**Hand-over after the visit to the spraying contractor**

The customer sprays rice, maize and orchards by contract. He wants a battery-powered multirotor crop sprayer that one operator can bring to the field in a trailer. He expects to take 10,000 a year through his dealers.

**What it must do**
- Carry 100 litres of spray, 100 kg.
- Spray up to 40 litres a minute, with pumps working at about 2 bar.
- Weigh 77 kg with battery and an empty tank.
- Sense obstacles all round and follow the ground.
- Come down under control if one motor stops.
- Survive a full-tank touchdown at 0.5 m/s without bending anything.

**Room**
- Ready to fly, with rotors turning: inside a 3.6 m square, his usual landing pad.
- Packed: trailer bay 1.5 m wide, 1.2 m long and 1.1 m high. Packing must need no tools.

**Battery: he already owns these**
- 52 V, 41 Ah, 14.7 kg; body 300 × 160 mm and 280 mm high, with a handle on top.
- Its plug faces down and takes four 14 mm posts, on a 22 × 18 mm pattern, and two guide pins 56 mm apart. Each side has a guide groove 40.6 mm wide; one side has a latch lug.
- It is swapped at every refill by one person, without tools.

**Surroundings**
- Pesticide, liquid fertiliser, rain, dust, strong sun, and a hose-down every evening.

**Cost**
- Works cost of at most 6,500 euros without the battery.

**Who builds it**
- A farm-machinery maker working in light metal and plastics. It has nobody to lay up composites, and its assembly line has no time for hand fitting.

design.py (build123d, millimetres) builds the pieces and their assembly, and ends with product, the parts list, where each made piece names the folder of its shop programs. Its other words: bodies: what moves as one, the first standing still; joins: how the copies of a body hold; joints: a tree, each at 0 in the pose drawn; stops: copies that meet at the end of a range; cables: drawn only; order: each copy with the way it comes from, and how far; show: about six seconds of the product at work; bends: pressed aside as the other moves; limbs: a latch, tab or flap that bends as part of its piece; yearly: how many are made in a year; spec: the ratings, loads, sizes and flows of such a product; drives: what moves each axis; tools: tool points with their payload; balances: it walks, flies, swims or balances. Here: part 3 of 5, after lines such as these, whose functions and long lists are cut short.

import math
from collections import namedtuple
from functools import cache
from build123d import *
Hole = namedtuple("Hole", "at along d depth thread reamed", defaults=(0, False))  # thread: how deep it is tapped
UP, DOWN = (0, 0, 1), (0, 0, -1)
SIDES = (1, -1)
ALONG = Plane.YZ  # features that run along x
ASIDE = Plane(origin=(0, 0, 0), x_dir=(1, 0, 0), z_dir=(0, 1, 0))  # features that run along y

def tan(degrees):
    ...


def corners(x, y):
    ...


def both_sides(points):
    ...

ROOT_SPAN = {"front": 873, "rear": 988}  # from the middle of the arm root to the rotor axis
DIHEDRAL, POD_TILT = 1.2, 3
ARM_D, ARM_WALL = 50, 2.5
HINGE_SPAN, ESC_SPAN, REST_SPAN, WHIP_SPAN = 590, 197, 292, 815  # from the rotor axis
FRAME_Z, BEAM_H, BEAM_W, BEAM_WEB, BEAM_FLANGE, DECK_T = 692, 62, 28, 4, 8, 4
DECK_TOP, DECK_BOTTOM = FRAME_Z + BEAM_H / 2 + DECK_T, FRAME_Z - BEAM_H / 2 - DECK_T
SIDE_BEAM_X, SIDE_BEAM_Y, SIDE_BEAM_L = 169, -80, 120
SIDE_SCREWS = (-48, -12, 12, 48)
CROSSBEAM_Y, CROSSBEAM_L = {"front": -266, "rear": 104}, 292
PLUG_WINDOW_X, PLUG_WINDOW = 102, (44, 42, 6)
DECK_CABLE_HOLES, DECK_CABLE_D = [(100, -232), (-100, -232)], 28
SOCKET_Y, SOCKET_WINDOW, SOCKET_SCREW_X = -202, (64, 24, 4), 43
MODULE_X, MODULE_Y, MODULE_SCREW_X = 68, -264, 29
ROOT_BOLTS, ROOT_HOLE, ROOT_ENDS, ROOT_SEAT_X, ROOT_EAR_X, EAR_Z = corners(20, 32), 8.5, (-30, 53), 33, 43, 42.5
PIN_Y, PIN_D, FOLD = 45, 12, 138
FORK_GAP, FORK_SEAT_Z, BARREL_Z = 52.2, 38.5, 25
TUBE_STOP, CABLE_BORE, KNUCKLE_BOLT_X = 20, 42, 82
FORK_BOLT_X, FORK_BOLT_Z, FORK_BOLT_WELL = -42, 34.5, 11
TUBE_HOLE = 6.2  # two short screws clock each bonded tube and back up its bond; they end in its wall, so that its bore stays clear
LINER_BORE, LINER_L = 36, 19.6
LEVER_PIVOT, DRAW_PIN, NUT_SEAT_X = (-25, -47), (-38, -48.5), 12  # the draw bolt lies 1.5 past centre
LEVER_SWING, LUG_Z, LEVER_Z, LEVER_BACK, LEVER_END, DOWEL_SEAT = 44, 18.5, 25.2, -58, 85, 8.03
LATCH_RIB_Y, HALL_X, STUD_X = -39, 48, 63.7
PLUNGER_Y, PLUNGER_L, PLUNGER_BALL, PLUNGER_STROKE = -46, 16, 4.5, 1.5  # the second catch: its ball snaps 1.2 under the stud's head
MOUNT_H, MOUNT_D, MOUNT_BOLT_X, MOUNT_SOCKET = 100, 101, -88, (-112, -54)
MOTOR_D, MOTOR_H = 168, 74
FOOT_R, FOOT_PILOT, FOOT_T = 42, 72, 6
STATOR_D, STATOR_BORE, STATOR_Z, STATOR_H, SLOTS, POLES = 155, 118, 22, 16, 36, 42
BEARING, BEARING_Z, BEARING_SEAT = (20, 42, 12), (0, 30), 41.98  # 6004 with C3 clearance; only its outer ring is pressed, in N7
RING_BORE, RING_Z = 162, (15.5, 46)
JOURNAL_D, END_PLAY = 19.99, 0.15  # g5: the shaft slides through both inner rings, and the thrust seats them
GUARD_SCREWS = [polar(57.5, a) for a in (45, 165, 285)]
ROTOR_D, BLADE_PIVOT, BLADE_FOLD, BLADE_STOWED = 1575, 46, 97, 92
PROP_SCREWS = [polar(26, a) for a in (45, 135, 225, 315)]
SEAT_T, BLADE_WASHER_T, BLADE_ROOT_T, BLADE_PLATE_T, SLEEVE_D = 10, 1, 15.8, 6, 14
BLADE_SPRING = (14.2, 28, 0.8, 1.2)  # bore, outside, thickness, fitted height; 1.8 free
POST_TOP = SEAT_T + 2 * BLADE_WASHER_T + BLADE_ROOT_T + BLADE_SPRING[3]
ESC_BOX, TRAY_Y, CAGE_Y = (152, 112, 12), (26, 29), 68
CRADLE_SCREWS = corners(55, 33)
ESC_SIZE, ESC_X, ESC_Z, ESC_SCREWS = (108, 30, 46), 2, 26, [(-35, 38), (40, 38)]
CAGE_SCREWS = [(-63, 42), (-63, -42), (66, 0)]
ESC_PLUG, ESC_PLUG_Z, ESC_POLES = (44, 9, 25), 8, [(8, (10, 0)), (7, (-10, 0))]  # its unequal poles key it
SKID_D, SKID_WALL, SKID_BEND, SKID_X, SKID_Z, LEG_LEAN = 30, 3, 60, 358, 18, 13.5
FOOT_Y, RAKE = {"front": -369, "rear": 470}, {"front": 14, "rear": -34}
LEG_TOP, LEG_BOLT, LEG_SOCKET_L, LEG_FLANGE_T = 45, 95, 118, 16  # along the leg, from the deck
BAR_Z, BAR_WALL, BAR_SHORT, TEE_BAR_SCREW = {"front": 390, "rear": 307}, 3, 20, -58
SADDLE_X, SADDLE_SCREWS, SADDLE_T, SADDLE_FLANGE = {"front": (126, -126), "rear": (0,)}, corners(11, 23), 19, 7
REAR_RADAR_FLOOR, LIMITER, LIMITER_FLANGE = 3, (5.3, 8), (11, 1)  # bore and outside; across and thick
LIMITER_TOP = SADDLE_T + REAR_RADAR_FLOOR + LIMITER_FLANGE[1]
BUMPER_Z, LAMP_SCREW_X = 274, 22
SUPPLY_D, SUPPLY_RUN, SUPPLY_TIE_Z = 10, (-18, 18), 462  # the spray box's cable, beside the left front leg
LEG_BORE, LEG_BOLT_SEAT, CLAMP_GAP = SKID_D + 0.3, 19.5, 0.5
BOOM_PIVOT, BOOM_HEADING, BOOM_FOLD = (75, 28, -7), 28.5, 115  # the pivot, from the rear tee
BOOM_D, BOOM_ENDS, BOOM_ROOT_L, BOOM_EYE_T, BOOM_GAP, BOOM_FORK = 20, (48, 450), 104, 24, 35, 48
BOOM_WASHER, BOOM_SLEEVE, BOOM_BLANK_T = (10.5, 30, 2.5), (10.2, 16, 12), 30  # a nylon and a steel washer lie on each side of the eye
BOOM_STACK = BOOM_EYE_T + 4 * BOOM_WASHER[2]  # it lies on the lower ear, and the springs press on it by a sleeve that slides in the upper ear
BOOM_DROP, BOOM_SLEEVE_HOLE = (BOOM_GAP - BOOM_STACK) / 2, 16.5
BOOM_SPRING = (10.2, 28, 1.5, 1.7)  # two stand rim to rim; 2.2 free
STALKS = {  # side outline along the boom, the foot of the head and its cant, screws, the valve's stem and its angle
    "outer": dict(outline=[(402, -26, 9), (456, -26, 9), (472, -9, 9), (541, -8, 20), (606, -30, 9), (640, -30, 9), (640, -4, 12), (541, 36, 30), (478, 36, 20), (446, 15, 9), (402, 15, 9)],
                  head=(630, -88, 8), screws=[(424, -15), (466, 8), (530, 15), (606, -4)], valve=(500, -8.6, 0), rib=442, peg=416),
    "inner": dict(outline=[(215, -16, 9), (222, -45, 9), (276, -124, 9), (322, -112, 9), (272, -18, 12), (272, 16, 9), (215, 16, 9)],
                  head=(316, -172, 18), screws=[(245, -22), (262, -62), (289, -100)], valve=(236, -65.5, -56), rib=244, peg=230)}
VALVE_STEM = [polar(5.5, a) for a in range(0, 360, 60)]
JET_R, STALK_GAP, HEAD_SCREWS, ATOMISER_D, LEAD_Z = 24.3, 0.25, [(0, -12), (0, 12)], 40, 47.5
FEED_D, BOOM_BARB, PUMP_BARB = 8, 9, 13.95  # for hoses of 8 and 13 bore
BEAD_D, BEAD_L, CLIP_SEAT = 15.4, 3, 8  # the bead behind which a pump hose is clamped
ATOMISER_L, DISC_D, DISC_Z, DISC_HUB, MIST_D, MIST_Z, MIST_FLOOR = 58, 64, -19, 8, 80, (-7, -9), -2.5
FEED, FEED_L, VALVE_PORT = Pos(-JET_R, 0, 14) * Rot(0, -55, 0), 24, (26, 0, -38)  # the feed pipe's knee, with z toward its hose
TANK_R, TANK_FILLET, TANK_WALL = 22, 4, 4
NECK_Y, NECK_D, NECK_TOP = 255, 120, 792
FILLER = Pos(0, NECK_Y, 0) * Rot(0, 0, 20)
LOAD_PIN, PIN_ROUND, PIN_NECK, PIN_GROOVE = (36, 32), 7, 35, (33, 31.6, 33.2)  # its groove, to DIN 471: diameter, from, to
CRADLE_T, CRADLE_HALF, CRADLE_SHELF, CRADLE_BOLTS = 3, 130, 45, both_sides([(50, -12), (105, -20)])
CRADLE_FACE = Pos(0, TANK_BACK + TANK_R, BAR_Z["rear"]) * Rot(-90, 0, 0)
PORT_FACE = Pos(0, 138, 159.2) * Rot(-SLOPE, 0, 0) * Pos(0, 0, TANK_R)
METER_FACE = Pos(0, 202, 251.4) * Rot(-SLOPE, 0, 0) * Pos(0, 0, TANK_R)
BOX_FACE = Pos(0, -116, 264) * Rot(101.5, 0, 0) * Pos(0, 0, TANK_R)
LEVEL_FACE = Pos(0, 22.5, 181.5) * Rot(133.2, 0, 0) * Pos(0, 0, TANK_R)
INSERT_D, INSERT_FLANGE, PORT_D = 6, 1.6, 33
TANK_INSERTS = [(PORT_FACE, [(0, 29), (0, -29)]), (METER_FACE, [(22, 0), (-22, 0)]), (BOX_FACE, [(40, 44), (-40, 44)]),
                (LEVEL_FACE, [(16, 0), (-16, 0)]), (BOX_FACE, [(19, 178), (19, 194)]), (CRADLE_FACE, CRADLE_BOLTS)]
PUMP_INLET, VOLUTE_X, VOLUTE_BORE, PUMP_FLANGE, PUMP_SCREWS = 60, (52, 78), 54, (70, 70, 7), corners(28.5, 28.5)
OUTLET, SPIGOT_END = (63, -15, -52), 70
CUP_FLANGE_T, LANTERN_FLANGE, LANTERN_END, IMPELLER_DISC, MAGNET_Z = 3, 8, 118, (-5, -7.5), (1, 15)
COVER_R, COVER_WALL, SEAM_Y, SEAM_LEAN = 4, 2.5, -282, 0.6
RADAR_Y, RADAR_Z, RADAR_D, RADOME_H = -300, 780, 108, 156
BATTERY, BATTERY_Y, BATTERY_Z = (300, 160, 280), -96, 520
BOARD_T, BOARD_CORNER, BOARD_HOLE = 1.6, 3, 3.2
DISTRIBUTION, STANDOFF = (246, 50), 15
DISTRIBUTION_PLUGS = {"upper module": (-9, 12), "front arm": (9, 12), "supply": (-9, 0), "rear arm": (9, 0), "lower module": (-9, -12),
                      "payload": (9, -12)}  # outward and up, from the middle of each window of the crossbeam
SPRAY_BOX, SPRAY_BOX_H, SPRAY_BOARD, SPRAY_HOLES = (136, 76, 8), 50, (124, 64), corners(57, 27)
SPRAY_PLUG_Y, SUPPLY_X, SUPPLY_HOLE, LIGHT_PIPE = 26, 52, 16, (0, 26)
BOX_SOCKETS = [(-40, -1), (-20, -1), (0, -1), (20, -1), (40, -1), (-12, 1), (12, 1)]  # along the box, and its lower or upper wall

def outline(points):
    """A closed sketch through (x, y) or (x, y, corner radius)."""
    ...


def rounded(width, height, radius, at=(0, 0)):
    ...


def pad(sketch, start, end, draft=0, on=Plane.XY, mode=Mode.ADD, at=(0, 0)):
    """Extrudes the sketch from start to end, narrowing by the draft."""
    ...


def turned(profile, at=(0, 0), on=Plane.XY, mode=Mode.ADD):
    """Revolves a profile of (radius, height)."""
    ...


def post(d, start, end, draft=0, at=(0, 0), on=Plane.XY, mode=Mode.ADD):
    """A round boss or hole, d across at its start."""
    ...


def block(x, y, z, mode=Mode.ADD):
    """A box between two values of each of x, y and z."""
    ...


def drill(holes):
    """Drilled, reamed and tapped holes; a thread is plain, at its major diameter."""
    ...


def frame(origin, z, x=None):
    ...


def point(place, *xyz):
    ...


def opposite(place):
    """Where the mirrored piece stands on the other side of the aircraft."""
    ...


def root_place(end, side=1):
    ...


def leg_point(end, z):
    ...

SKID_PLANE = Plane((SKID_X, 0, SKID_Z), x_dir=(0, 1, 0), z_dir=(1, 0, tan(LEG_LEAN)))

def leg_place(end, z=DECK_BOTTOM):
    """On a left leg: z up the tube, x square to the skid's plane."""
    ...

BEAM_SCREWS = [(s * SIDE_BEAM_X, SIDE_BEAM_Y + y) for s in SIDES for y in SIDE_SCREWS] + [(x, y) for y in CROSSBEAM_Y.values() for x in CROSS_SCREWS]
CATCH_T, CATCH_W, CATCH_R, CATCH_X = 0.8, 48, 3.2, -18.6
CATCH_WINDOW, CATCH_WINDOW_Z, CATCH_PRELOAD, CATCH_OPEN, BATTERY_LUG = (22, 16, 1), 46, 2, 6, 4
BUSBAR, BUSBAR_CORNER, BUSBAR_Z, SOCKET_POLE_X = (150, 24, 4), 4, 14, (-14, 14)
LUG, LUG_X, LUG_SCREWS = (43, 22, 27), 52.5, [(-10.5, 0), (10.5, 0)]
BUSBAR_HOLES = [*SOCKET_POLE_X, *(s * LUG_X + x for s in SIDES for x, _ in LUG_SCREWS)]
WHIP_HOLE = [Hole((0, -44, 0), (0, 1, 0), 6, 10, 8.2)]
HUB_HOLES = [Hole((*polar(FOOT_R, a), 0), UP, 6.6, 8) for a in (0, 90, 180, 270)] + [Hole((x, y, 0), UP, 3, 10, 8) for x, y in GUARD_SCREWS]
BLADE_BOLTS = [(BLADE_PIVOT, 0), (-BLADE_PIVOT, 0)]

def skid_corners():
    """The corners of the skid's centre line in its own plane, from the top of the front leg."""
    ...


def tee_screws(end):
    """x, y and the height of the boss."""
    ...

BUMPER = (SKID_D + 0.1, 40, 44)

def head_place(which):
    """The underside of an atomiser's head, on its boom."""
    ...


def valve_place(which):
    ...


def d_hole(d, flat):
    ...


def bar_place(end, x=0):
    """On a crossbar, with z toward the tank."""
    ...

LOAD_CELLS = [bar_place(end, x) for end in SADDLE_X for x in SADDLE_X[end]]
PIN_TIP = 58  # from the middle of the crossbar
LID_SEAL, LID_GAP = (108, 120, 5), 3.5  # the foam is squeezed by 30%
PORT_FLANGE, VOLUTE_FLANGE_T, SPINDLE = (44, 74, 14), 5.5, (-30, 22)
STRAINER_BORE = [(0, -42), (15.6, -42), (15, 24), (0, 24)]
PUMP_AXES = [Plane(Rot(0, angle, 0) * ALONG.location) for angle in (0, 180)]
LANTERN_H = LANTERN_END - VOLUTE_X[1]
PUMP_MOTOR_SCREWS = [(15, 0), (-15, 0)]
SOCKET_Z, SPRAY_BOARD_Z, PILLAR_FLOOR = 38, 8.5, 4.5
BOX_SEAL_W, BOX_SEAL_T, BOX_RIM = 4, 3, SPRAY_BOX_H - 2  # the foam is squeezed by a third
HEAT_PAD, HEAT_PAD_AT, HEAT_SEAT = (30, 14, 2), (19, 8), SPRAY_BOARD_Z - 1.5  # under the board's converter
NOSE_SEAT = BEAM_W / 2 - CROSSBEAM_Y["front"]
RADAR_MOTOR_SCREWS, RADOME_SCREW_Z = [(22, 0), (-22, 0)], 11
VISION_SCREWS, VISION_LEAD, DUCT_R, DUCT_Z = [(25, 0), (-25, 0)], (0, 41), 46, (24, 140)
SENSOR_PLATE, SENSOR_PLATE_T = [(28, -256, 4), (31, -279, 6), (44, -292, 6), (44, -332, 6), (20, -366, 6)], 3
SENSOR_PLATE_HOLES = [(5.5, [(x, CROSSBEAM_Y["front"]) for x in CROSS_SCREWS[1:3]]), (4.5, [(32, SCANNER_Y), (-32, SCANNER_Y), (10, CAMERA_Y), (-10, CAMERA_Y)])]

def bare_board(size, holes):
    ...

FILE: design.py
def make_spray_board():
    return bare_board(SPRAY_BOARD, SPRAY_HOLES)


# ======================================================================== standard parts
def hexagon(across):
    with BuildSketch() as flat:
        RegularPolygon(across / 2, 6, major_radius=False)
    return flat.sketch


@cache
def make_cap_screw(d, length):
    """ISO 4762."""
    head, key = {3: (5.5, 2.5), 4: (7, 3), 5: (8.5, 4), 6: (10, 5), 8: (13, 6)}[d]
    with BuildPart() as screw:
        turned([(0, -length), (0.4 * d, -length), (d / 2, 0.1 * d - length), (d / 2, 0), (head / 2, 0), (head / 2, d), (0, d)])
        pad(hexagon(key), 0.45 * d, d, mode=Mode.SUBTRACT)
    return screw.part


def make_tapping_screw(d, length):
    with BuildPart() as screw:
        turned([(0, -length), (0.1 * d, -length), (d / 2, 0.8 * d - length), (d / 2, 0), (0.95 * d, 0), (0.95 * d, 0.45 * d), (0.62 * d, 0.83 * d), (0, 0.83 * d)])
        pad(hexagon(0.7 * d), 0.3 * d, d, mode=Mode.SUBTRACT)
    return screw.part


def make_set_screw():
    """ISO 4026 M3 x 6."""
    with BuildPart() as screw:
        turned([(0, -6), (1, -6), (1.5, -5.5), (1.5, 0), (0, 0)])
        pad(hexagon(1.5), -2, 0, mode=Mode.SUBTRACT)
    return screw.part


def make_hexagon_bolt(length):
    """ISO 4017 M10."""
    with BuildPart() as bolt:
        pad(hexagon(16), 0, 6.4)
        post(10, -length, 0)
    return bolt.part


def make_disc_spring(bore, outside, thickness, high):
    """DIN 2093, pressed to its fitted height."""
    with BuildPart() as spring:
        turned([(outside / 2, 0), (outside / 2, thickness), (bore / 2, high), (bore / 2, high - thickness)])
    return spring.part


def make_nut(d, thin=False):
    """ISO 7040 with its nylon collar, or the thin ISO 4035."""
    across, high, collar = {4: (7, 3.2, 5), 5: (8, 4.7, 6.2), 6: (10, 5.2, 7), 8: (13, 6.8, 9.2), 10: (16, 8.4, 11.4)}[d]
    with BuildPart() as nut:
        pad(hexagon(across), 0, d / 2 if thin else high)
        if not thin:
            post(0.9 * across, high, collar)
        post(d, 0, collar, mode=Mode.SUBTRACT)
    return nut.part


def make_ring(bore, outside, high):
    """Washers, gaskets, bearing rings and ring magnets."""
    with BuildPart() as ring:
        post(outside, 0, high)
        post(bore, 0, high, mode=Mode.SUBTRACT)
    return ring.part


def make_o_ring(bore, cord):
    with BuildPart() as ring:
        Torus((bore + cord) / 2, cord / 2)
    return ring.part


def make_grommet(hole, wall, lip):
    r, top = hole / 2, wall + 1.5
    with BuildPart() as grommet:
        turned([(r - 2.3, -1.5, 1), (r + lip, -1.5, 1), (r + lip, 0), (r, 0), (r, wall), (r + lip, wall), (r + lip, top, 1), (r - 2.3, top, 1)])
    return grommet.part


def make_entry_grommet():
    """Slit, so that leads go in with their plugs on; z = 0 is the crossbeam's face."""
    length, width, corner = PLUG_WINDOW
    with BuildPart() as grommet:
        for lip, z in ((1.5, (0, 1.5)), (0, (-BEAM_WEB, 0)), (0.5, (-BEAM_WEB - 1.5, -BEAM_WEB))):
            pad(rounded(length + 2 * lip, width + 2 * lip, corner + lip), *z)
        post(4, -10, 10, at=list(DISTRIBUTION_PLUGS.values()), mode=Mode.SUBTRACT)
    return grommet.part


def make_circlip(groove, outside, thickness):
    """DIN 471."""
    r = groove / 2
    with BuildPart() as clip:
        post(outside, 0, thickness, at=(0, 0.5))
        pad(rounded(11.6, 6, 1, (0, -r - 0.8)), 0, thickness)
        post(groove, 0, thickness, mode=Mode.SUBTRACT)
        block((-1.8, 1.8), (-groove, 0), (0, thickness), Mode.SUBTRACT)
        for s in SIDES:
            post(2, 0, thickness, at=(s * 3.8, -r - 1.5), mode=Mode.SUBTRACT)
    return clip.part


def make_hinge_bush():
    with BuildPart() as bush:
        turned([(6, -11), (7, -11), (7, 0), (10, 0), (10, 1), (6, 1)])
    return bush.part


def make_pin(d, length):
    with BuildPart() as pin:
        post(d, 0, length)
        chamfer(pin.edges().filter_by(GeomType.CIRCLE), 0.6)
    return pin.part


def make_draw_bolt():
    """DIN 444 M8 x 70: the eye at the origin, the shank along x."""
    with BuildPart() as bolt:
        post(18, -4.5, 4.5)
        post(8, 5, 70, on=ALONG)
        post(8.06, -5, 5, mode=Mode.SUBTRACT)
    return bolt.part


def make_draw_nut():
    """DIN 6926 M8."""
    with BuildPart() as nut:
        turned([(0, 0), (8.95, 0), (8.95, 1.2), (6.5, 2.4), (0, 2.4)])
        pad(hexagon(13), 0, 7.6)
        post(12, 7.6, 9.4)
        post(8, 0, 9.4, mode=Mode.SUBTRACT)
    return nut.part


def make_standoff():
    with BuildPart() as standoff:
        pad(hexagon(5.5), 0, STANDOFF)
        post(3, -6, 0)
        post(3, STANDOFF - 8, STANDOFF, mode=Mode.SUBTRACT)
    return standoff.part


def make_tank_insert():
    """As set: its neck has folded to a collar behind the wall."""
    r, wall = INSERT_D / 2, -TANK_WALL
    with BuildPart() as insert:
        turned([(0, -14), (r, -14), (r, wall - 1.5), (4.4, wall - 1.2), (4.4, wall - 0.2), (r, wall - 0.2), (r, 0), (5.5, 0), (5.5, INSERT_FLANGE), (2, INSERT_FLANGE),
                (2, -12.5), (0, -12.5)])
    return insert.part


def make_port_grommet():
    r, bore = PORT_D / 2, 13.45
    with BuildPart() as grommet:
        turned([(bore, -6.5), (r, -6.5), (r + 1, -TANK_WALL - 0.3), (r, -TANK_WALL - 0.3), (r, 0), (20, 0), (20, INSERT_FLANGE), (bore, INSERT_FLANGE, 1)])
    return grommet.part


def make_catch_stud():
    """DIN 71803 C10."""
    with BuildPart() as stud:
        turned([(0, -12.5), (3, -12.5), (3, 0), (3.6, 2.5), (2.5, 7), (0, 7)])
        pad(hexagon(8), 0, 2.5)
        with Locations((0, 0, 11)):
            Sphere(5)
    return stud.part


def make_catch_plunger():
    """z = 0 is its nose."""
    with BuildPart() as body:
        post(8, -PLUNGER_L, 0)
        post(PLUNGER_BALL + 0.1, -10, -0.3, mode=Mode.SUBTRACT)
        post(PLUNGER_BALL - 0.05, -0.3, 0, mode=Mode.SUBTRACT)
        block((-4, 4), (-0.6, 0.6), (-PLUNGER_L, 1.5 - PLUNGER_L), Mode.SUBTRACT)
    return body.part


def make_catch_ball():
    with BuildPart() as ball:
        with Locations((0, 0, PLUNGER_STROKE - PLUNGER_BALL / 2)):
            Sphere(PLUNGER_BALL / 2)
    return ball.part


def make_gland(d, across, cable):
    """z = 0 is the outside of the wall."""
    with BuildPart() as gland:
        turned([(0, -8), (d / 2, -8), (d / 2, 0), (across / 2, 0), (across / 2, across + 4, 4), (0, across + 4)])
        for z in ((0, 4.5), (7, across - 1)):
            pad(hexagon(across + 0.1), *z)
        post(cable, -8, 30, mode=Mode.SUBTRACT)
    return gland.part


def make_gland_nut(d, across):
    with BuildPart() as nut:
        pad(hexagon(across), 0, 5)
        post(d, 0, 5, mode=Mode.SUBTRACT)
    return nut.part


def make_hose_clip(spigot, back=1):
    """An ear clamp, drawn solid down to the spigot on which it grips the hose's end"""
    band = (-back - 7, -back)
    with BuildPart() as clip:
        post(spigot + 4.4, *band)
        block((0, spigot / 2 + 4.5), (-2.5, 2.5), band)
        post(spigot, *band, mode=Mode.SUBTRACT)
    return clip.part


# ======================================================================== bought units
def carbon_tube(d, wall, start, end):
    post(d, start, end, on=ALONG)
    post(d - 2 * wall, start, end, on=ALONG, mode=Mode.SUBTRACT)


def make_inner_tube(end):
    """Drawn about the middle of the arm root."""
    with BuildPart() as tube:
        carbon_tube(ARM_D, ARM_WALL, ROOT_ENDS[0] + 2, ROOT_SPAN[end] - HINGE_SPAN - TUBE_STOP)
        post(TUBE_HOLE, -40, 40, at=(ROOT_EAR_X, 0), on=Plane(Rot(0, DIHEDRAL, 0)), mode=Mode.SUBTRACT)
        post(TUBE_HOLE, -40, 40, at=(ROOT_SPAN[end] - HINGE_SPAN + FORK_BOLT_X, 0), mode=Mode.SUBTRACT)
    return tube.part


def make_outer_tube():
    """Drawn about the rotor axis, with the cable slot toward +y."""
    with BuildPart() as tube:
        carbon_tube(ARM_D, ARM_WALL, TUBE_STOP - HINGE_SPAN, MOUNT_SOCKET[1])
        post(TUBE_HOLE, -40, 40, at=(KNUCKLE_BOLT_X - HINGE_SPAN, 0), mode=Mode.SUBTRACT)
        post(6.6, -40, 40, 0, [(MOUNT_BOLT_X, 0), (HALL_X - HINGE_SPAN, 0)], ASIDE, Mode.SUBTRACT)
        pad(rounded(66, 26, 10, (-ESC_SPAN, 0)), 0, 30, on=ASIDE, mode=Mode.SUBTRACT)
    return tube.part


def make_boom_tube():
    with BuildPart() as tube:
        carbon_tube(BOOM_D, 1.5, *BOOM_ENDS)
        post(4, -12, 12, 0, [(stalk["peg"], 0) for stalk in STALKS.values()], ASIDE, Mode.SUBTRACT)
    return tube.part


def make_stator():
    with BuildPart() as stator:
        with BuildSketch(Plane.XY.offset(STATOR_Z)):
            Circle(63.5)
            with PolarLocations(70, SLOTS):
                Rectangle(16, 5.6)
            with PolarLocations(77, SLOTS):
                Rectangle(3, 11)
            Circle(STATOR_D / 2, mode=Mode.INTERSECT)
            Circle(STATOR_BORE / 2 + 0.03, mode=Mode.SUBTRACT)
        extrude(amount=STATOR_H)
    return stator.part


def make_stator_winding():
    """A coil on each tooth, the ring that links them, and the block where the three phases end."""
    with BuildPart() as winding:
        with BuildSketch(mode=Mode.PRIVATE) as coil:
            with Locations((0, STATOR_Z + STATOR_H / 2)):
                RectangleRounded(10.8, STATOR_H + 9, 4)
                Rectangle(5.6, STATOR_H, mode=Mode.SUBTRACT)
        with PolarLocations(0, SLOTS):
            pad(coil.sketch, 64.5, 75, on=ALONG)
        turned([(66, 14), (73, 14), (73, 18.5), (66, 18.5)])
        block((62.2, 78), (-8, 8), (5, 15))
    return winding.part


def make_magnet_ring():
    with BuildPart() as ring:
        with PolarLocations(80, POLES):
            block((-1.8, 2), (-4.8, 4.8), (STATOR_Z - 1, STATOR_Z + STATOR_H + 1))
        turned([(RING_BORE / 2, RING_Z[0]), (MOTOR_D / 2, RING_Z[0]), (MOTOR_D / 2, RING_Z[1]), (RING_BORE / 2, RING_Z[1])])
    return ring.part


ESC_TAPPED = [Hole((x, TRAY_Y[1], s * (z - ESC_Z)), (0, 1, 0), 4, 10, 8) for x, z in ESC_SCREWS for s in SIDES]


def make_controller_plug():
    """Moulded onto the leads, which leave along the tube; z = 0 lies on the controller."""
    with BuildPart() as plug:
        pad(rounded(*ESC_PLUG[:2], 2), 0, ESC_PLUG[2])
        for d, at in ESC_POLES:
            turned([(0, -5), *barbed(d), (0, 0)], at)
    return plug.part


def make_speed_controller():
    """It has a socket at either edge of its underside; the tray covers the idle one."""
    length, high, width = ESC_SIZE
    x, top = (ESC_X - length / 2, ESC_X + length / 2), TRAY_Y[1] + high
    with BuildPart() as controller:
        block(x, (TRAY_Y[1], top), (-width / 2, width / 2))
        for z in range(-18, 19, 6):
            block((x[0], x[1] - 8), (top - 10, top), (z - 2, z + 2), Mode.SUBTRACT)
        drill(ESC_TAPPED)
        for d, (pole, _) in ESC_POLES:
            turned([(0, -5), *barbed(d), (0, 0)], [(pole, s * (ESC_Z - ESC_PLUG_Z)) for s in SIDES], Plane.XZ.offset(-TRAY_Y[1]), Mode.SUBTRACT)
    return controller.part


def make_status_lamp():
    with BuildPart() as lamp:
        block((-80, -72), (TRAY_Y[1], 43), (-27.9, 27.9))
        for x in ((-80, -76.1), (-73, -68)):  # the cage's wall lies between these
            block(x, (TRAY_Y[1], 43), (-31, 31))
    return lamp.part


def make_whip():
    with BuildPart() as whip:
        turned([(0, 8), (3, 8), (3, 0), (7, 0), (7, -10), (4.5, -14), (4.5, -78, 3), (0, -78)])
    return whip.part


def make_positioning_antenna():
    with BuildPart() as antenna:
        turned([(0, -10), (5, -10), (5, 0), (20, 0), (19, 29, 3), (0, 29)])
    return antenna.part


SOCKET_POSTS = [(14, 22, at) for at in corners(11, 9)] + [(6, 28, (s * 28, 0)) for s in SIDES]  # four power posts, two guide pins
BUSBAR_Y = SOCKET_Y - 10
SOCKET_TAPPED = [Hole((x, -10, FRAME_Z + s * BUSBAR_Z - DECK_TOP), (0, 1, 0), 6, 14, 12) for x in SOCKET_POLE_X for s in SIDES]


def make_battery_socket():
    with BuildPart() as socket:
        pad(rounded(100, 40, 14), 0, 6)
        pad(rounded(72, 36, 12), 6, 14)
        pad(rounded(60, 20, 3), -62, 0)
        for d, high, at in SOCKET_POSTS:
            turned([(0, 14), (d / 2, 14), (d / 2, 14 + high, 2), (0, 14 + high)], at)
        for s in SIDES:
            post(4.5, 0, 6, at=(s * SOCKET_SCREW_X, 0), mode=Mode.SUBTRACT)
        drill(SOCKET_TAPPED)
    return socket.part


def make_cable_lug():
    with BuildPart() as lug:
        Box(*LUG, align=(Align.CENTER, Align.CENTER, Align.MAX))
        post(6, -12, 0, at=LUG_SCREWS, mode=Mode.SUBTRACT)
    return lug.part


def make_battery():
    """Drawn about the middle of its underside."""
    width, depth, high = BATTERY
    deck, plug_y, guide = DECK_TOP - BATTERY_Z, SOCKET_Y - BATTERY_Y, SIDE_BEAM_Y - BATTERY_Y
    x, y = width / 2, depth / 2
    with BuildPart() as battery:
        pad(outline(both_sides([(x - 20, -y, 5), (x, 20 - y, 5), (x, y - 20, 5), (x - 20, y, 5)])), 0, high)
        chamfer(battery.edges().group_by(Axis.Z)[-1], 3)
        pad(rounded(100, 70, 10, (0, plug_y + 10)), deck + 14, high - 6)
        for d, tall, (px, py) in SOCKET_POSTS:
            post(d, deck + 14, deck + 16 + tall, at=(px, plug_y + py), mode=Mode.SUBTRACT)
        pad(outline([(-95, high), (95, high), (80, high + 30, 12), (-80, high + 30, 12)]), -13, 13, on=Plane.XZ)
        pad(rounded(130, 40, 8, (0, high - 4)), -40, 40, on=Plane.XZ, mode=Mode.SUBTRACT)  # room for the hand
        for s in SIDES:
            block((s * (x - 10.3), s * x), (guide - 20.3, guide + 20.3), (0, FRAME_Z + 30 - BATTERY_Z), Mode.SUBTRACT)  # groove for the guide
        ledge = deck + CATCH_WINDOW_Z + CATCH_WINDOW[1] / 2 - 0.3  # the lug is square on top, so that no pull cams its catch out
        pad(outline([(x, ledge - 15), (x + BATTERY_LUG, ledge - 5), (x + BATTERY_LUG, ledge), (x, ledge)]), -guide - 9.5, -guide + 9.5, on=Plane.XZ)
        with Locations(*corners(100, y), *corners(55, y)):
            block((-17, 17), (-1.5, 1.5), (22, 125), Mode.SUBTRACT)
        with Locations(*[(0, s * y, z) for z in range(22, 120, 14) for s in SIDES]):
            block((-9, 9), (-10, 10), (0, 11), Mode.SUBTRACT)  # air vents
    return battery.part

def make_load_cell():
    """A flanged shear pin; z = 0 is the middle of its crossbar."""
    neck, narrow, (groove, start, end) = PIN_NECK / 2, LOAD_PIN[1] / 2, PIN_GROOVE
    with BuildPart() as cell:
        pad(rounded(52, 58, 5), SADDLE_T, 28)
        turned([(0, 28), (neck, 28), (neck, start), (groove / 2, start), (groove / 2, end), (neck, end), (neck, 35.5), (narrow, PIN_TIP, PIN_ROUND), (0, PIN_TIP)])
        post(5, SADDLE_T, 28, at=SADDLE_SCREWS, mode=Mode.SUBTRACT)
    return cell.part


def make_rear_radar():
    hole, well, floor = LIMITER[1] / 2 + 0.1, LIMITER_FLANGE[0] / 2 + 0.5, SADDLE_T + REAR_RADAR_FLOOR
    with BuildPart() as radar:
        pad(rounded(124, 68, 12), SADDLE_T, 55)
        fillet(radar.edges().group_by(Axis.Z)[-1], 8)
        turned([(0, 0), (hole, 0), (hole, floor), (well, floor), (well, 60), (0, 60)], SADDLE_SCREWS, mode=Mode.SUBTRACT)
    return radar.part


def make_saddle_sleeve():
    """Stands on the saddle, so that the load cell's screw clamps metal alone; its flange holds the rear radar."""
    with BuildPart() as sleeve:
        post(LIMITER[1], SADDLE_FLANGE, LIMITER_TOP)
        post(LIMITER_FLANGE[0], LIMITER_TOP - LIMITER_FLANGE[1], LIMITER_TOP)
        post(LIMITER[0], SADDLE_FLANGE, LIMITER_TOP, mode=Mode.SUBTRACT)
    return sleeve.part


def make_work_lamp():
    """Hangs by its foot under the front crossbar, whose middle is the origin."""
    with BuildPart() as lamp:
        block((-30, 30), (-7, 20), (-32, -SKID_D / 2))
        pad(rounded(84, 46, 9, (0, -53)), -30, 4, on=Plane.XZ)
        pad(rounded(74, 32, 5, (0, -55)), 0, 4, on=Plane.XZ, mode=Mode.SUBTRACT)
        for s in SIDES:
            post(4, -28, -SKID_D / 2, at=(s * LAMP_SCREW_X, 0), mode=Mode.SUBTRACT)
    return lamp.part


def make_lamp_lens():
    with BuildPart() as lens:
        pad(outline(corners(28, 1)), 0, 1, on=Plane.XZ, at=[(0, -47), (0, -63)])
        pad(outline(corners(1, 8)), 0, 1, on=Plane.XZ, at=(0, -55))
        post(10, 0, 3, 20, [(x, z) for x in range(-28, 29, 14) for z in (-47, -63)], Plane.XZ)
    return lens.part


SENSOR_TOP = DECK_BOTTOM - SENSOR_PLATE_T


def make_laser_scanner():
    with BuildPart() as scanner:
        pad(outline([(-25, 0), (-25, -70, 4), (-8, -86, 4), (26, -86, 4), (26, 0)]), -43, 43, on=ALONG)
        block((-33, 33), (-30, 16), (-90, -66), Mode.SUBTRACT)
        post(36, -33, 33, 0, (-2, -64), ALONG)  # the scanning window
        for s in SIDES:
            post(4, -9, 0, at=(s * 32, 0), mode=Mode.SUBTRACT)
    return scanner.part


def make_pilot_camera():
    with BuildPart() as camera:
        block((-16, 16), (-6, 10), (-34, 0))
        pad(rounded(52, 32, 8, (0, -48)), -14, 20, on=Plane.XZ)
        post(20, 20, 27, 10, (0, -49), Plane.XZ)
        for s in SIDES:
            post(4, -9, 0, at=(s * 10, 0), mode=Mode.SUBTRACT)
    return camera.part


def make_vision_head():
    with BuildPart() as head:
        turned([(0, 0), (51.8, 0), (51.5, 26, 8), (0, 26)])
        with PolarLocations(0, 4, 45):
            post(14, 49, 53, 0, (0, 12), ALONG, Mode.SUBTRACT)
            post(9, 49, 51, 20, (0, 12), ALONG)
        post(3, 0, 8, at=VISION_SCREWS, mode=Mode.SUBTRACT)
    return head.part


def make_module():
    with BuildPart() as module:
        pad(rounded(66, 26, 3), 0, 2)
        pad(rounded(48, 26, 3), 2, 15)
        for s in SIDES:
            post(3.4, 0, 2, at=(s * MODULE_SCREW_X, 0), mode=Mode.SUBTRACT)
    return module.part


def make_spray_fuse():
    with BuildPart() as holder:
        pad(rounded(98, 28, 6), 0, 2)
        pad(rounded(72, 28, 4), 2, 18)
        post(4.5, 0, 2, at=both_sides([(SOCKET_SCREW_X, 0)]), mode=Mode.SUBTRACT)
    return holder.part


TIE_T = 1.4


def make_twin_tie(tube, line, run):
    """One loop goes round a tube, the other round the hose or cable that runs beside it."""
    with BuildPart() as tie:
        with BuildSketch():
            SlotCenterPoint(Vector(run) / 2, run, TIE_T)
            for d, at in ((tube, (0, 0)), (line, run)):
                with Locations(at):
                    Circle(d / 2 + TIE_T)
                    Circle(d / 2 + 0.02, mode=Mode.SUBTRACT)
        extrude(amount=4.5, both=True)
    return tie.part


def make_lead_duct():
    """Stuck to the radome's wall; it keeps the vision head's lead away from the turning panel."""
    with BuildPart() as duct:
        block((-4, 4), (DUCT_R - 3.5, RADAR_D / 2), DUCT_Z)
        post(RADAR_D - 2 * COVER_WALL, 0, RADOME_H, 0.8, mode=Mode.INTERSECT)
        post(4, *DUCT_Z, at=(0, DUCT_R), mode=Mode.SUBTRACT)
        block((-0.5, 0.5), (0, DUCT_R), DUCT_Z, Mode.SUBTRACT)
    return duct.part


def make_motor_case(d, length, screws=()):
    """A small sealed brushless motor: its face on z = 0, the case above."""
    with BuildPart() as case:
        turned([(3.05, 0), (d / 2, 0), (d / 2, length, 2), (3.05, length)])
        if screws:
            post(3, 0, 7, at=screws, mode=Mode.SUBTRACT)
    return case.part


def make_radar_motor():
    with BuildPart() as motor:
        pad(rounded(52, 14, 6), 0, 2)
        post(32, 0, 20)
        post(6.1, 0, 20, mode=Mode.SUBTRACT)
        post(3.4, 0, 2, at=RADAR_MOTOR_SCREWS, mode=Mode.SUBTRACT)
    return motor.part


def make_motor_shaft(start, end, flat, tapped=False):
    """Its shaft, with a flat between the two heights."""
    with BuildPart() as shaft:
        post(6, start, end)
        block((2.5, 4), (-4, 4), flat, Mode.SUBTRACT)
        if tapped:
            post(3, start, start + 9, mode=Mode.SUBTRACT)
    return shaft.part


def make_radar_panel():
    with BuildPart() as panel:
        post(20, 0, 10)
        pad(rounded(76, 16, 3), 10, 116)
        post(6.02, 0, 10, mode=Mode.SUBTRACT)
        post(3, 0, 10, 0, (0, 5), ALONG, Mode.SUBTRACT)
    return panel.part


def make_drive_magnet():
    with BuildPart() as magnet:
        turned([(19.3, 4.5), (25, 4.5), (25, 32), (0, 32), (0, 26.5), (19.3, 26.5)])
        pad(d_hole(6.04, 2.52), 26, 33, mode=Mode.SUBTRACT)
    return magnet.part


def make_strainer():
    """A mesh basket on a threaded cap; z = 0 is the cap's seat."""
    with BuildPart() as strainer:
        turned([(0, -14), (21, -14), (21, 0), (16.5, 0), (16.5, 10), (13.5, 10), (13.5, 65.8), (12.5, 65.8), (12.5, 8), (0, 8)])
        with PolarLocations(23, 8):
            post(8, -14, 0, mode=Mode.SUBTRACT)
        with PolarLocations(13, 10):
            block((-2, 2), (-3, 3), (20, 60), Mode.SUBTRACT)
    return strainer.part


METER_INLET_X, METER_OUTLETS = OUTLET[0], (-9, 9)


def make_flow_meter():
    with BuildPart() as meter:
        pad(rounded(156, 38, 6), 0, 26)
        for s in SIDES:
            post(PUMP_BARB, 26, 42 - BEAD_L, at=(s * METER_INLET_X, 0))
            post(BEAD_D, 42 - BEAD_L, 42, 22, (s * METER_INLET_X, 0))
            for y in METER_OUTLETS:
                post(BOOM_BARB, s * 78, s * 92, 0, (y, 15), ALONG)
        turned([(0, 0), (2.25, 0), (2.25, 3), (4.5, 3), (4.5, 26), (0, 26)], TANK_INSERTS[1][1], mode=Mode.SUBTRACT)
    return meter.part


def make_level_switch():
    with BuildPart() as switch:
        pad(rounded(44, 12, 5), 0, 3)
        post(14, 0, 8)
        post(4.5, 0, 3, at=TANK_INSERTS[3][1], mode=Mode.SUBTRACT)
    return switch.part


def make_tank_plug():
    with BuildPart() as plug:
        turned([(0, -26), (9, -26), (13, -20), (13, 20), (9, 26), (0, 26)], (0, -13), ASIDE)
        pad(rounded(24, 28, 3, (13, 0)), 0, 3)
        for s in SIDES:
            post(4.5, 0, 3, at=(19, s * 8), mode=Mode.SUBTRACT)
    return plug.part


def make_heat_pad():
    with BuildPart() as heat_pad:
        Box(*HEAT_PAD)
    return heat_pad.part


def barbed(d):
    """The profile of a shank that snaps behind a moulded wall."""
    return [(d / 2 - 0.3, -5), (d / 2 + 0.4, -2.7), (d / 2, -2.7), (d / 2, 0)]


def make_box_socket(d=10):
    """A panel socket with its plug on; z = 0 is the outside of the wall."""
    with BuildPart() as socket:
        turned([(0, -5), *barbed(d), (d / 2 + 2.5, 0), (d / 2 + 2.5, 12), (d / 2 + 0.5, 14), (d / 2 - 1, 26), (0, 26)])
    return socket.part


def make_plug(d, head, length):
    """A snap-in breather or light pipe."""
    with BuildPart() as plug:
        turned([(0, -length), (d / 2 - 0.3, -length), *barbed(d), (head / 2, 0), (head / 2, 3, 1.5), (0, 3)])
    return plug.part


def make_feed_pipe():
    """An elbow from the hose down onto the disc, drawn about its atomiser's head."""
    with BuildPart() as pipe:
        post(BOOM_BARB, FEED_L - 10, FEED_L, on=Plane(FEED))
        for d, mode in ((FEED_D, Mode.ADD), (FEED_D - 2, Mode.SUBTRACT)):
            with BuildLine() as path:
                FilletPolyline((-JET_R, 0, MIST_Z[1] - 1), FEED.position, point(FEED, 0, 0, FEED_L), radius=5)
            with BuildSketch(Plane((-JET_R, 0, MIST_Z[1] - 1))):
                Circle(d / 2)
            sweep(path=path.wire(), mode=mode)
    return pipe.part


def make_spray_valve():
    """It hangs by its stem; z = 0 is the skin of the stalk."""
    with BuildPart() as valve:
        turned([(0, 6), (7, 6), (7, 2.7), (4, 2.7), (4, -0.2), (11, -0.2), (11, -26), (8, -29), (8, -45), (0, -45)])
        pad(outline(VALVE_STEM), -0.2, 2.7)
        post(BOOM_BARB, -VALVE_PORT[0], VALVE_PORT[0], 0, VALVE_PORT[1:], ALONG)
    return valve.part


# ======================================================================== where each copy stands
FLIP = Rot(180, 0, 0)
ARMS = [("front", 1), ("front", -1), ("rear", 1), ("rear", -1)]
SIDE_NAME = {1: "left", -1: "right"}
ARM_NAMES = [f"{end} {SIDE_NAME[side]}" for end, side in ARMS]
ROTOR_NAMES = [f"{arm} {level}" for arm in ARM_NAMES for level in ("upper", "lower")]
ROTOR_ANGLES = (90, 0, 45, 45, 90, 45, 45, 90)  # of each propeller, from its arm
ROTOR_SENSES = (-1, 1, 1, -1, 1, -1, -1, 1)  # 1 is anticlockwise from above
FOLD_SIDES = [side if end == "front" else -side for end, side in ARMS]


def each(places, *within):
    """Every place within every place."""
    for inner in within:
        places = [a * b for a in places for b in inner]
    return list(places)


def spots(points, z, under=False):
    return [Pos(x, y, z) * Rot(180 * under, 0, 0) for x, y, *_ in points]


def lifted(*heights):
    return [Pos(0, 0, z) for z in heights]


def turned_over(side):
    return Rot(90 - 90 * side, 0, 0)


def tube_screws(x, seat):
    return [Pos(x, 0, s * seat) * turned_over(s) for s in SIDES]


def pair(place):
    return [place, opposite(place)]


def tee_place(end, side):
    at = leg_point(end, BAR_Z[end])
    return frame((side * at.X, at.Y, at.Z), (0, -side, side * tan(RAKE[end])), (side, 0, 0))


def tee_bosses(which):
    """On the caps of all four tees."""
    return [tee * Pos(x, y, s * high) * turned_over(s) for tee, (end, _), s in zip(TEES, ARMS, FOLD_SIDES) for x, y, high in tee_screws(end)[which]]


def shoe_place(k):
    """At a corner of the skid, with x pointing out of it."""
    before, corner, after = (Vector(p) for p in skid_corners()[k - 1:k + 2])
    a, b = (before - corner).normalized(), (after - corner).normalized()
    inward = (a + b).normalized()
    return frame(corner + inward * (SKID_BEND / math.sin(math.radians(a.get_angle(b)) / 2)), UP, -inward)


ROOTS = [root_place(*arm) for arm in ARMS]
TUBES = each(ROOTS, [Rot(0, -DIHEDRAL, 0)])
TIPS = [tube * Pos(ROOT_SPAN[end], 0, 0) for tube, (end, _) in zip(TUBES, ARMS)]
HINGES = [tip * Pos(-HINGE_SPAN, 0, 0) * turned_over(side) for tip, side in zip(TIPS, FOLD_SIDES)]
PINS = [tip * Pos(-HINGE_SPAN, side * PIN_Y, 0) for tip, side in zip(TIPS, FOLD_SIDES)]
DRAW_BOLTS = each(HINGES, [Pos(*DRAW_PIN)])
LATCH_RIBS = each(HINGES, [Plane.XZ.offset(-LATCH_RIB_Y).location])
PLUNGERS = each(HINGES, [frame((LEVER_END - PLUNGER_L, PLUNGER_Y, 0), (-1, 0, 0))])
BOXES = [tip * Pos(-ESC_SPAN, 0, 0) * turned_over(side) for tip, (_, side) in zip(TIPS, ARMS)]
PODS = each(TIPS, [Rot(0, -POD_TILT, 0)])
STATORS = [pod * Pos(0, 0, s * MOUNT_H / 2) * Rot(0, 0, 135 * side) * turned_over(s) for pod, (_, side) in zip(PODS, ARMS) for s in SIDES]
ROTORS = [PODS[k // 2] * Pos(0, 0, SIDES[k % 2] * MOUNT_H / 2) * Rot(0, 0, angle) * turned_over(SIDES[k % 2]) for k, angle in enumerate(ROTOR_ANGLES)]
BLADE_Z = MOTOR_H + SEAT_T + BLADE_WASHER_T + BLADE_ROOT_T / 2
BLADES = [[rotor * Rot(0, 0, a) * Pos(BLADE_PIVOT, 0, BLADE_Z) * turned_over(SIDES[k % 2]) for a in (0, 180)] for k, rotor in enumerate(ROTORS)]
BLADES_CCW, BLADES_CW = ([place for two, sense in zip(BLADES, ROTOR_SENSES) for place in two if sense == s] for s in SIDES)
COLLARS = each(TIPS[2:], [Pos(-WHIP_SPAN, 0, 0) * ALONG.location])
SKIDS = [SKID_PLANE.location, frame((-SKID_X, 0, SKID_Z), (1, 0, -tan(LEG_LEAN)), (0, 1, 0))]
LEGS = pair(leg_place("front")) + pair(leg_place("rear"))
TEES = [tee_place(*leg) for leg in ARMS]
TEE_HALVES = {part: [f"{end.title()} tee {part} {SIDE_NAME[side]}" for end, side in ARMS] for part in ("body", "cap")}
BARS = {end: Pos(bar_place(end).position) for end in RAKE}
BRACKETS = pair(Pos(leg_point("rear", BAR_Z["rear"])))
BOOMS = [bracket * Pos(s * BOOM_PIVOT[0], BOOM_PIVOT[1], BOOM_PIVOT[2] - BOOM_DROP) * Rot(0, 0, 90 + s * (BOOM_HEADING - 90)) for bracket, s in zip(BRACKETS, SIDES)]
BOOM_SPRINGS = each(BOOMS, lifted(BOOM_STACK / 2 + BOOM_SLEEVE[2] + BOOM_SPRING[3]))  # where their rims meet
HEADS = each(BOOMS, [head_place(which) for which in STALKS])
HEAD_NAMES = [f"{side} {which} atomiser" for side in SIDE_NAME.values() for which in STALKS]
VALVES = each(BOOMS, [valve_place(which) for which in STALKS])
MANIFOLD = PORT_FACE * Pos(0, 0, INSERT_FLANGE + PUMP_INLET) * Rot(-90, 0, 0)
PUMPS = [MANIFOLD * axis.location * Pos(0, 0, VOLUTE_X[1]) for axis in PUMP_AXES]
METER, SPRAY, LEVEL = each([METER_FACE, BOX_FACE, LEVEL_FACE], lifted(INSERT_FLANGE))
TANK_PLUG = SPRAY * Pos(0, 186, 0)
SOCKETS = [SPRAY * frame((x, s * (SPRAY_BOX[1] / 2 - 0.1), SOCKET_Z), (0, s, 0)) for x, s in BOX_SOCKETS]
RADAR = Pos(0, RADAR_Y, RADAR_Z)
BEAM_FACE = frame((0, -NOSE_SEAT, FRAME_Z), (0, -1, 0), (1, 0, 0))
BUSBARS = [frame((0, BUSBAR_Y, FRAME_Z + s * BUSBAR_Z), (0, -1, 0), (1, 0, 0)) for s in SIDES]
DISTRIBUTION_AT = frame((0, -NOSE_SEAT - STANDOFF - BOARD_T, FRAME_Z), (0, 1, 0), (-1, 0, 0))
AVIONICS_AT = BEAM_FACE * Pos(0, 0, 2 * STANDOFF + BOARD_T)
CATCHES = [Pos(s * SIDE_BEAM_X, SIDE_BEAM_Y, DECK_TOP) * Rot(0, 0, 90 - 90 * s) for s in SIDES]
MODULES = spots(both_sides([(MODULE_X, MODULE_Y)]), DECK_TOP) + spots(both_sides([(MODULE_X, MODULE_Y)]), DECK_BOTTOM, True)
MIDDLE_SCREWS = SENSOR_PLATE_HOLES[0][1]  # these two hold the radar above and the sensor plate below
CATCH_SCREWS = [(s * SIDE_BEAM_X, SIDE_BEAM_Y + y) for s in SIDES for y in SIDE_SCREWS[1:3]]
TANK_GRIPS = (6, 3, 3, 3, 3, CRADLE_T)  # what each set of tank screws passes through

AT = {
    "Deck plate": lifted(DECK_BOTTOM, DECK_TOP - DECK_T),
    "Deck grommet": spots(DECK_CABLE_HOLES, DECK_BOTTOM) + spots(DECK_CABLE_HOLES, DECK_TOP - DECK_T),
    "Side beam": [Pos(s * SIDE_BEAM_X, SIDE_BEAM_Y, FRAME_Z) * Rot(0, 0, 90 * s) for s in SIDES],
    "Crossbeam": [Pos(0, y, FRAME_Z) for y in CROSSBEAM_Y.values()],
    "Lower deck screw": spots([p for p in BEAM_SCREWS if p not in MIDDLE_SCREWS], DECK_BOTTOM, True),
    "Upper deck screw": spots([p for p in BEAM_SCREWS if p not in MIDDLE_SCREWS + CATCH_SCREWS], DECK_TOP) + spots(CATCH_SCREWS, DECK_TOP + CATCH_T),
    "Battery guide": [frame((s * (SIDE_BEAM_X - BEAM_W / 2), SIDE_BEAM_Y, FRAME_Z), (-s, 0, 0), (0, -s, 0)) for s in SIDES],
    "Battery catch": CATCHES,
    "Battery": [Pos(0, BATTERY_Y, BATTERY_Z)],
    "Battery socket": [Pos(0, SOCKET_Y, DECK_TOP)],
    "Socket screw": spots([(s * SOCKET_SCREW_X, SOCKET_Y) for s in SIDES], DECK_TOP + 6),
    "Busbar": BUSBARS,
    "Cable lug": each(BUSBARS, spots([(-LUG_X, 0), (LUG_X, 0)], 0)),
    "Busbar screw": each(BUSBARS, spots([(x, 0) for x in BUSBAR_HOLES], BUSBAR[2])),
    "Busbar boot": [frame((0, BUSBAR_Y, FRAME_Z), (0, -1, 0), (1, 0, 0))],
    "Arm root": ROOTS,
    "Front inner tube": TUBES[:2],
    "Rear inner tube": TUBES[2:],
    "Root bolt": each(ROOTS, spots(ROOT_BOLTS, DECK_TOP - FRAME_Z)),
    "Root cross bolt": each(ROOTS, tube_screws(ROOT_EAR_X, EAR_Z)),
    "Whip collar": COLLARS,
    "Rear antenna": each(COLLARS, [frame(WHIP_HOLE[0].at, (0, 1, 0))]),
    "Hinge fork": HINGES,
    "Fork bolt": each(HINGES, tube_screws(FORK_BOLT_X, FORK_BOLT_Z)),
    "Hinge liner": each(HINGES, [ALONG.location], lifted(LINER_L / 2 - TUBE_STOP, TUBE_STOP - LINER_L / 2)),
    "Latch sensor": each(LATCH_RIBS, [Pos(HALL_X, 0, -13)]),
    "Latch sensor nut": each(LATCH_RIBS, [Pos(HALL_X, 0, 0)]),
    "Latch magnet": each(HINGES, [frame((HALL_X, LEVER_BACK, 0), (0, 1, 0))]),
    "Catch stud": each(LATCH_RIBS, [Pos(STUD_X, 0, 0)]),
    "Catch plunger": PLUNGERS,
    "Catch ball": PLUNGERS,
    "Hinge knuckle": HINGES,
    "Hinge bush": each(PINS, [Pos(0, 0, BARREL_Z), FLIP * Pos(0, 0, BARREL_Z)]),
    "Hinge pin": each(PINS, lifted(FORK_SEAT_Z)),
    "Hinge nut": each(PINS, [FLIP * Pos(0, 0, FORK_SEAT_Z)]),
    "Latch lever": HINGES,
    "Lever pin": each(HINGES, spots([LEVER_PIVOT], 5.5) + spots([LEVER_PIVOT], -5.5, True)),
    "Draw pin": each(HINGES, spots([DRAW_PIN], -25)),
    "Draw bolt": DRAW_BOLTS,
    "Draw nut": each(HINGES, [frame((NUT_SEAT_X, DRAW_PIN[1], 0), (1, 0, 0))]),
    "Outer tube": each(BOXES, [Pos(ESC_SPAN, 0, 0)]),
    "Knuckle bolt": each(HINGES, tube_screws(KNUCKLE_BOLT_X, EAR_Z)),
    "Arm rest": [tip * Pos(-REST_SPAN, 0, 0) * Rot(0, 0, 90 - 90 * s) * ALONG.location for tip, s in zip(TIPS, SIDES)],
    "Motor mount": PODS,
    "Mount bolt": each(TIPS, [frame((MOUNT_BOLT_X, 31, 0), (0, 1, 0))]),
    "Mount nut": each(TIPS, [frame((MOUNT_BOLT_X, -31, 0), (0, -1, 0))]),
    "Controller tray": BOXES,
    "Speed controller": each(BOXES, lifted(ESC_Z, -ESC_Z)),
    "Controller plug": each(BOXES, lifted(ESC_PLUG_Z, -ESC_PLUG_Z), [Plane.XZ.offset(-TRAY_Y[1]).location]),
    "Controller screw": each(BOXES, [ASIDE.location], spots([(x, s * z) for x, z in ESC_SCREWS for s in SIDES], TRAY_Y[0], True)),
    "Status lamp": BOXES,
    "Controller cage": BOXES,
    "Cage screw": each(BOXES, [ASIDE.location], spots(CAGE_SCREWS, TRAY_Y[0], True)),
    "Controller fairing": BOXES,
    "Fairing screw": each(BOXES, [ASIDE.location], spots(CRADLE_SCREWS, -24, True)),
    "Stator hub": STATORS,
    "Stator": STATORS,
    "Stator winding": STATORS,
    "Bearing outer ring": each(STATORS, lifted(*BEARING_Z)),
    "Bearing inner ring": each(ROTORS, lifted(*BEARING_Z)),
    "Bearing spacer": each(ROTORS, lifted(BEARING[2])),
    "Motor guard": STATORS,
    "Guard screw": each(STATORS, spots(GUARD_SCREWS, -2, True)),
    "Motor screw": each(STATORS, spots([hole.at for hole in HUB_HOLES[:4]], FOOT_T)),
    "Rotor bell": ROTORS,
    "Magnet ring": ROTORS,
    "Rotor shaft": ROTORS,
    "Shaft circlip": each(ROTORS, lifted(-1.25 - END_PLAY)),
    "Cooling cover": ROTORS,
    "Blade seat": each(ROTORS, lifted(MOTOR_H)),
    "Blade washer": each(ROTORS, spots(BLADE_BOLTS, MOTOR_H + SEAT_T) + spots(BLADE_BOLTS, BLADE_Z + BLADE_ROOT_T / 2)),
    "Propeller blade CCW": BLADES_CCW,
    "Propeller blade CW": BLADES_CW,
    "Blade shell CCW": BLADES_CCW,
    "Blade shell CW": BLADES_CW,
    "Blade sleeve": each(ROTORS, spots(BLADE_BOLTS, MOTOR_H + SEAT_T)),
    "Blade spring": each(ROTORS, spots(BLADE_BOLTS, MOTOR_H + POST_TOP - BLADE_SPRING[3])),
    "Blade plate": each(ROTORS, lifted(MOTOR_H + POST_TOP)),
    "Seat screw": each(ROTORS, spots(PROP_SCREWS, MOTOR_H + POST_TOP + BLADE_PLATE_T)),
    "Blade bolt": each(ROTORS, spots(BLADE_BOLTS, MOTOR_H + POST_TOP + BLADE_PLATE_T)),
    "Skid": SKIDS,
    "Foot shoe": each(SKIDS, [shoe_place(1), shoe_place(6)]),
    "Leg bumper": each(pair(leg_place("front", BUMPER_Z)), lifted(-BUMPER[2] / 2)),
    "Cable tie": [leg_place("front", SUPPLY_TIE_Z)],
    "Front leg socket left": LEGS[:1],
    "Front leg socket right": LEGS[1:2],
    "Rear leg socket left": LEGS[2:3],
    "Rear leg socket right": LEGS[3:],
    "Leg bolt": [leg * frame((s * LEG_BOLT_SEAT, 0, -LEG_BOLT), (s, 0, 0)) for leg, (_, s) in zip(LEGS, ARMS)],
    "Leg nut": [leg * frame((-s * LEG_BOLT_SEAT, 0, -LEG_BOLT), (-s, 0, 0)) for leg, (_, s) in zip(LEGS, ARMS)],
    "Front crossbar": [BARS["front"]],
    "Rear crossbar": [BARS["rear"]],
    **{name: [tee] for names in TEE_HALVES.values() for name, tee in zip(names, TEES)},
    "Tee screw": tee_bosses(slice(-1)),
    "Crossbar screw": tee_bosses(slice(-1, None)),
    "Tank saddle": each(LOAD_CELLS, [Pos(), FLIP]),
    "Load cell": LOAD_CELLS,
    "Saddle screw": each(LOAD_CELLS[:2], spots(SADDLE_SCREWS, -SADDLE_FLANGE, True)),
    "Rear radar": [LOAD_CELLS[2] * FLIP],
    "Saddle sleeve": each(LOAD_CELLS[2:], spots(SADDLE_SCREWS, 0, True)),
    "Rear saddle screw": each(LOAD_CELLS[2:], spots(SADDLE_SCREWS, -LIMITER_TOP, True)),
    "Work lamp": [BARS["front"]],
    "Lamp lens": [BARS["front"]],
    "Lamp screw": each([BARS["front"]], spots([(s * LAMP_SCREW_X, 0) for s in SIDES], SKID_D / 2)),
    "Tank": [Pos()],
    "Tank cradle": [CRADLE_FACE * Pos(0, 0, INSERT_FLANGE)],
    "Cradle circlip": [LOAD_CELLS[2] * Pos(0, 0, PIN_GROOVE[1] + 0.05)],
    "Tank lid": [FILLER * Pos(0, 0, NECK_TOP + LID_GAP)],
    "Lid seal": [Pos(0, NECK_Y, NECK_TOP + LID_GAP - LID_SEAL[2])],
    "Breather": [Pos(0, NECK_Y, NECK_TOP + LID_GAP + 2.5)],
    "Tank insert": [face * Pos(*p) for face, two in TANK_INSERTS for p in two],
    "Tank screw": [face * Pos(*p, INSERT_FLANGE + grip) for (face, two), grip in zip(TANK_INSERTS, TANK_GRIPS) for p in two],
    "Port grommet": [PORT_FACE],
    "Pump manifold": [MANIFOLD],
    "Strainer": [MANIFOLD * Pos(0, STRAINER_BORE[0][1], 0) * ASIDE.location],
    "Pump seal": each(PUMPS, lifted(-0.75)),
    "Isolating cup": PUMPS,
    "Pump spindle": each(PUMPS, lifted(SPINDLE[0])),
    "Thrust washer": each(PUMPS, lifted(-22)),
    "Impeller": PUMPS,
    "Impeller magnet": PUMPS,
    "Drive magnet": PUMPS,
    "Pump lantern": PUMPS,
    "Pump motor": each(PUMPS, lifted(LANTERN_H)),
    "Pump motor shaft": PUMPS,
    "Pump motor screw": each(PUMPS, spots(PUMP_MOTOR_SCREWS, LANTERN_H - 3, True)),
    "Pump screw": each(PUMPS, spots(PUMP_SCREWS, LANTERN_FLANGE)),
    "Pump nut": each(PUMPS, spots(PUMP_SCREWS, 24 * tan(1) - VOLUTE_FLANGE_T, True)),
    "Flow meter": [METER],
    "Pump hose clip": each([MANIFOLD], spots(both_sides([OUTLET]), OUTLET[2], True)),
    "Meter inlet clip": each([METER], spots(both_sides([(METER_INLET_X, 0)]), 42)),
    "Meter outlet clip": [METER * frame((s * 92, y, 15), (s, 0, 0), UP) for s in SIDES for y in METER_OUTLETS],
    "Valve hose clip": each(VALVES, [Rot(0, 0, a) * frame(VALVE_PORT, (1, 0, 0), DOWN) for a in (180, 0)]),
    "Feed hose clip": each(HEADS, [FEED * Pos(0, 0, FEED_L) * Rot(0, 0, 180)]),
    "Level switch": [LEVEL],
    "Tank plug": [TANK_PLUG],
    "Spray box": [SPRAY],
    "Box socket": SOCKETS,
    "Spray board": [SPRAY * Pos(0, 0, SPRAY_BOARD_Z)],
    "Heat pad": [SPRAY * Pos(*HEAT_PAD_AT, HEAT_SEAT + HEAT_PAD[2] / 2)],
    "Box seal": [SPRAY * Pos(0, 0, SPRAY_BOX_H - BOX_SEAL_T)],
    "Spray box lid": [SPRAY * Pos(0, 0, SPRAY_BOX_H)],
    "Light pipe": [SPRAY * Pos(*LIGHT_PIPE, SPRAY_BOX_H + 2.5)],
    "Supply socket": [SPRAY * Pos(SUPPLY_X, 0, SPRAY_BOX_H + 2.5)],
    "Box washer": each([SPRAY], spots(SPRAY_HOLES, SPRAY_BOARD_Z + BOARD_T + PILLAR_FLOOR)),
    "Box screw": each([SPRAY], spots(SPRAY_HOLES, SPRAY_BOARD_Z + BOARD_T + PILLAR_FLOOR + 0.5)),
    "Boom bracket left": BRACKETS[:1],
    "Boom bracket right": BRACKETS[1:],
    "Boom root": [boom * turned_over(s) for boom, s in zip(BOOMS, SIDES)],
    "Boom washer": each(BOOMS, [Pos(), FLIP], lifted(BOOM_EYE_T / 2)),
    "Boom pressure washer": each(BOOMS, [Pos(), FLIP], lifted(BOOM_EYE_T / 2 + BOOM_WASHER[2])),
    "Boom sleeve": each(BOOMS, lifted(BOOM_STACK / 2)),
    "Boom bolt": each(BOOMS, [FLIP * Pos(0, 0, BOOM_FORK / 2 - BOOM_DROP)]),
    "Boom spring": each(BOOM_SPRINGS, [FLIP, Pos()]),
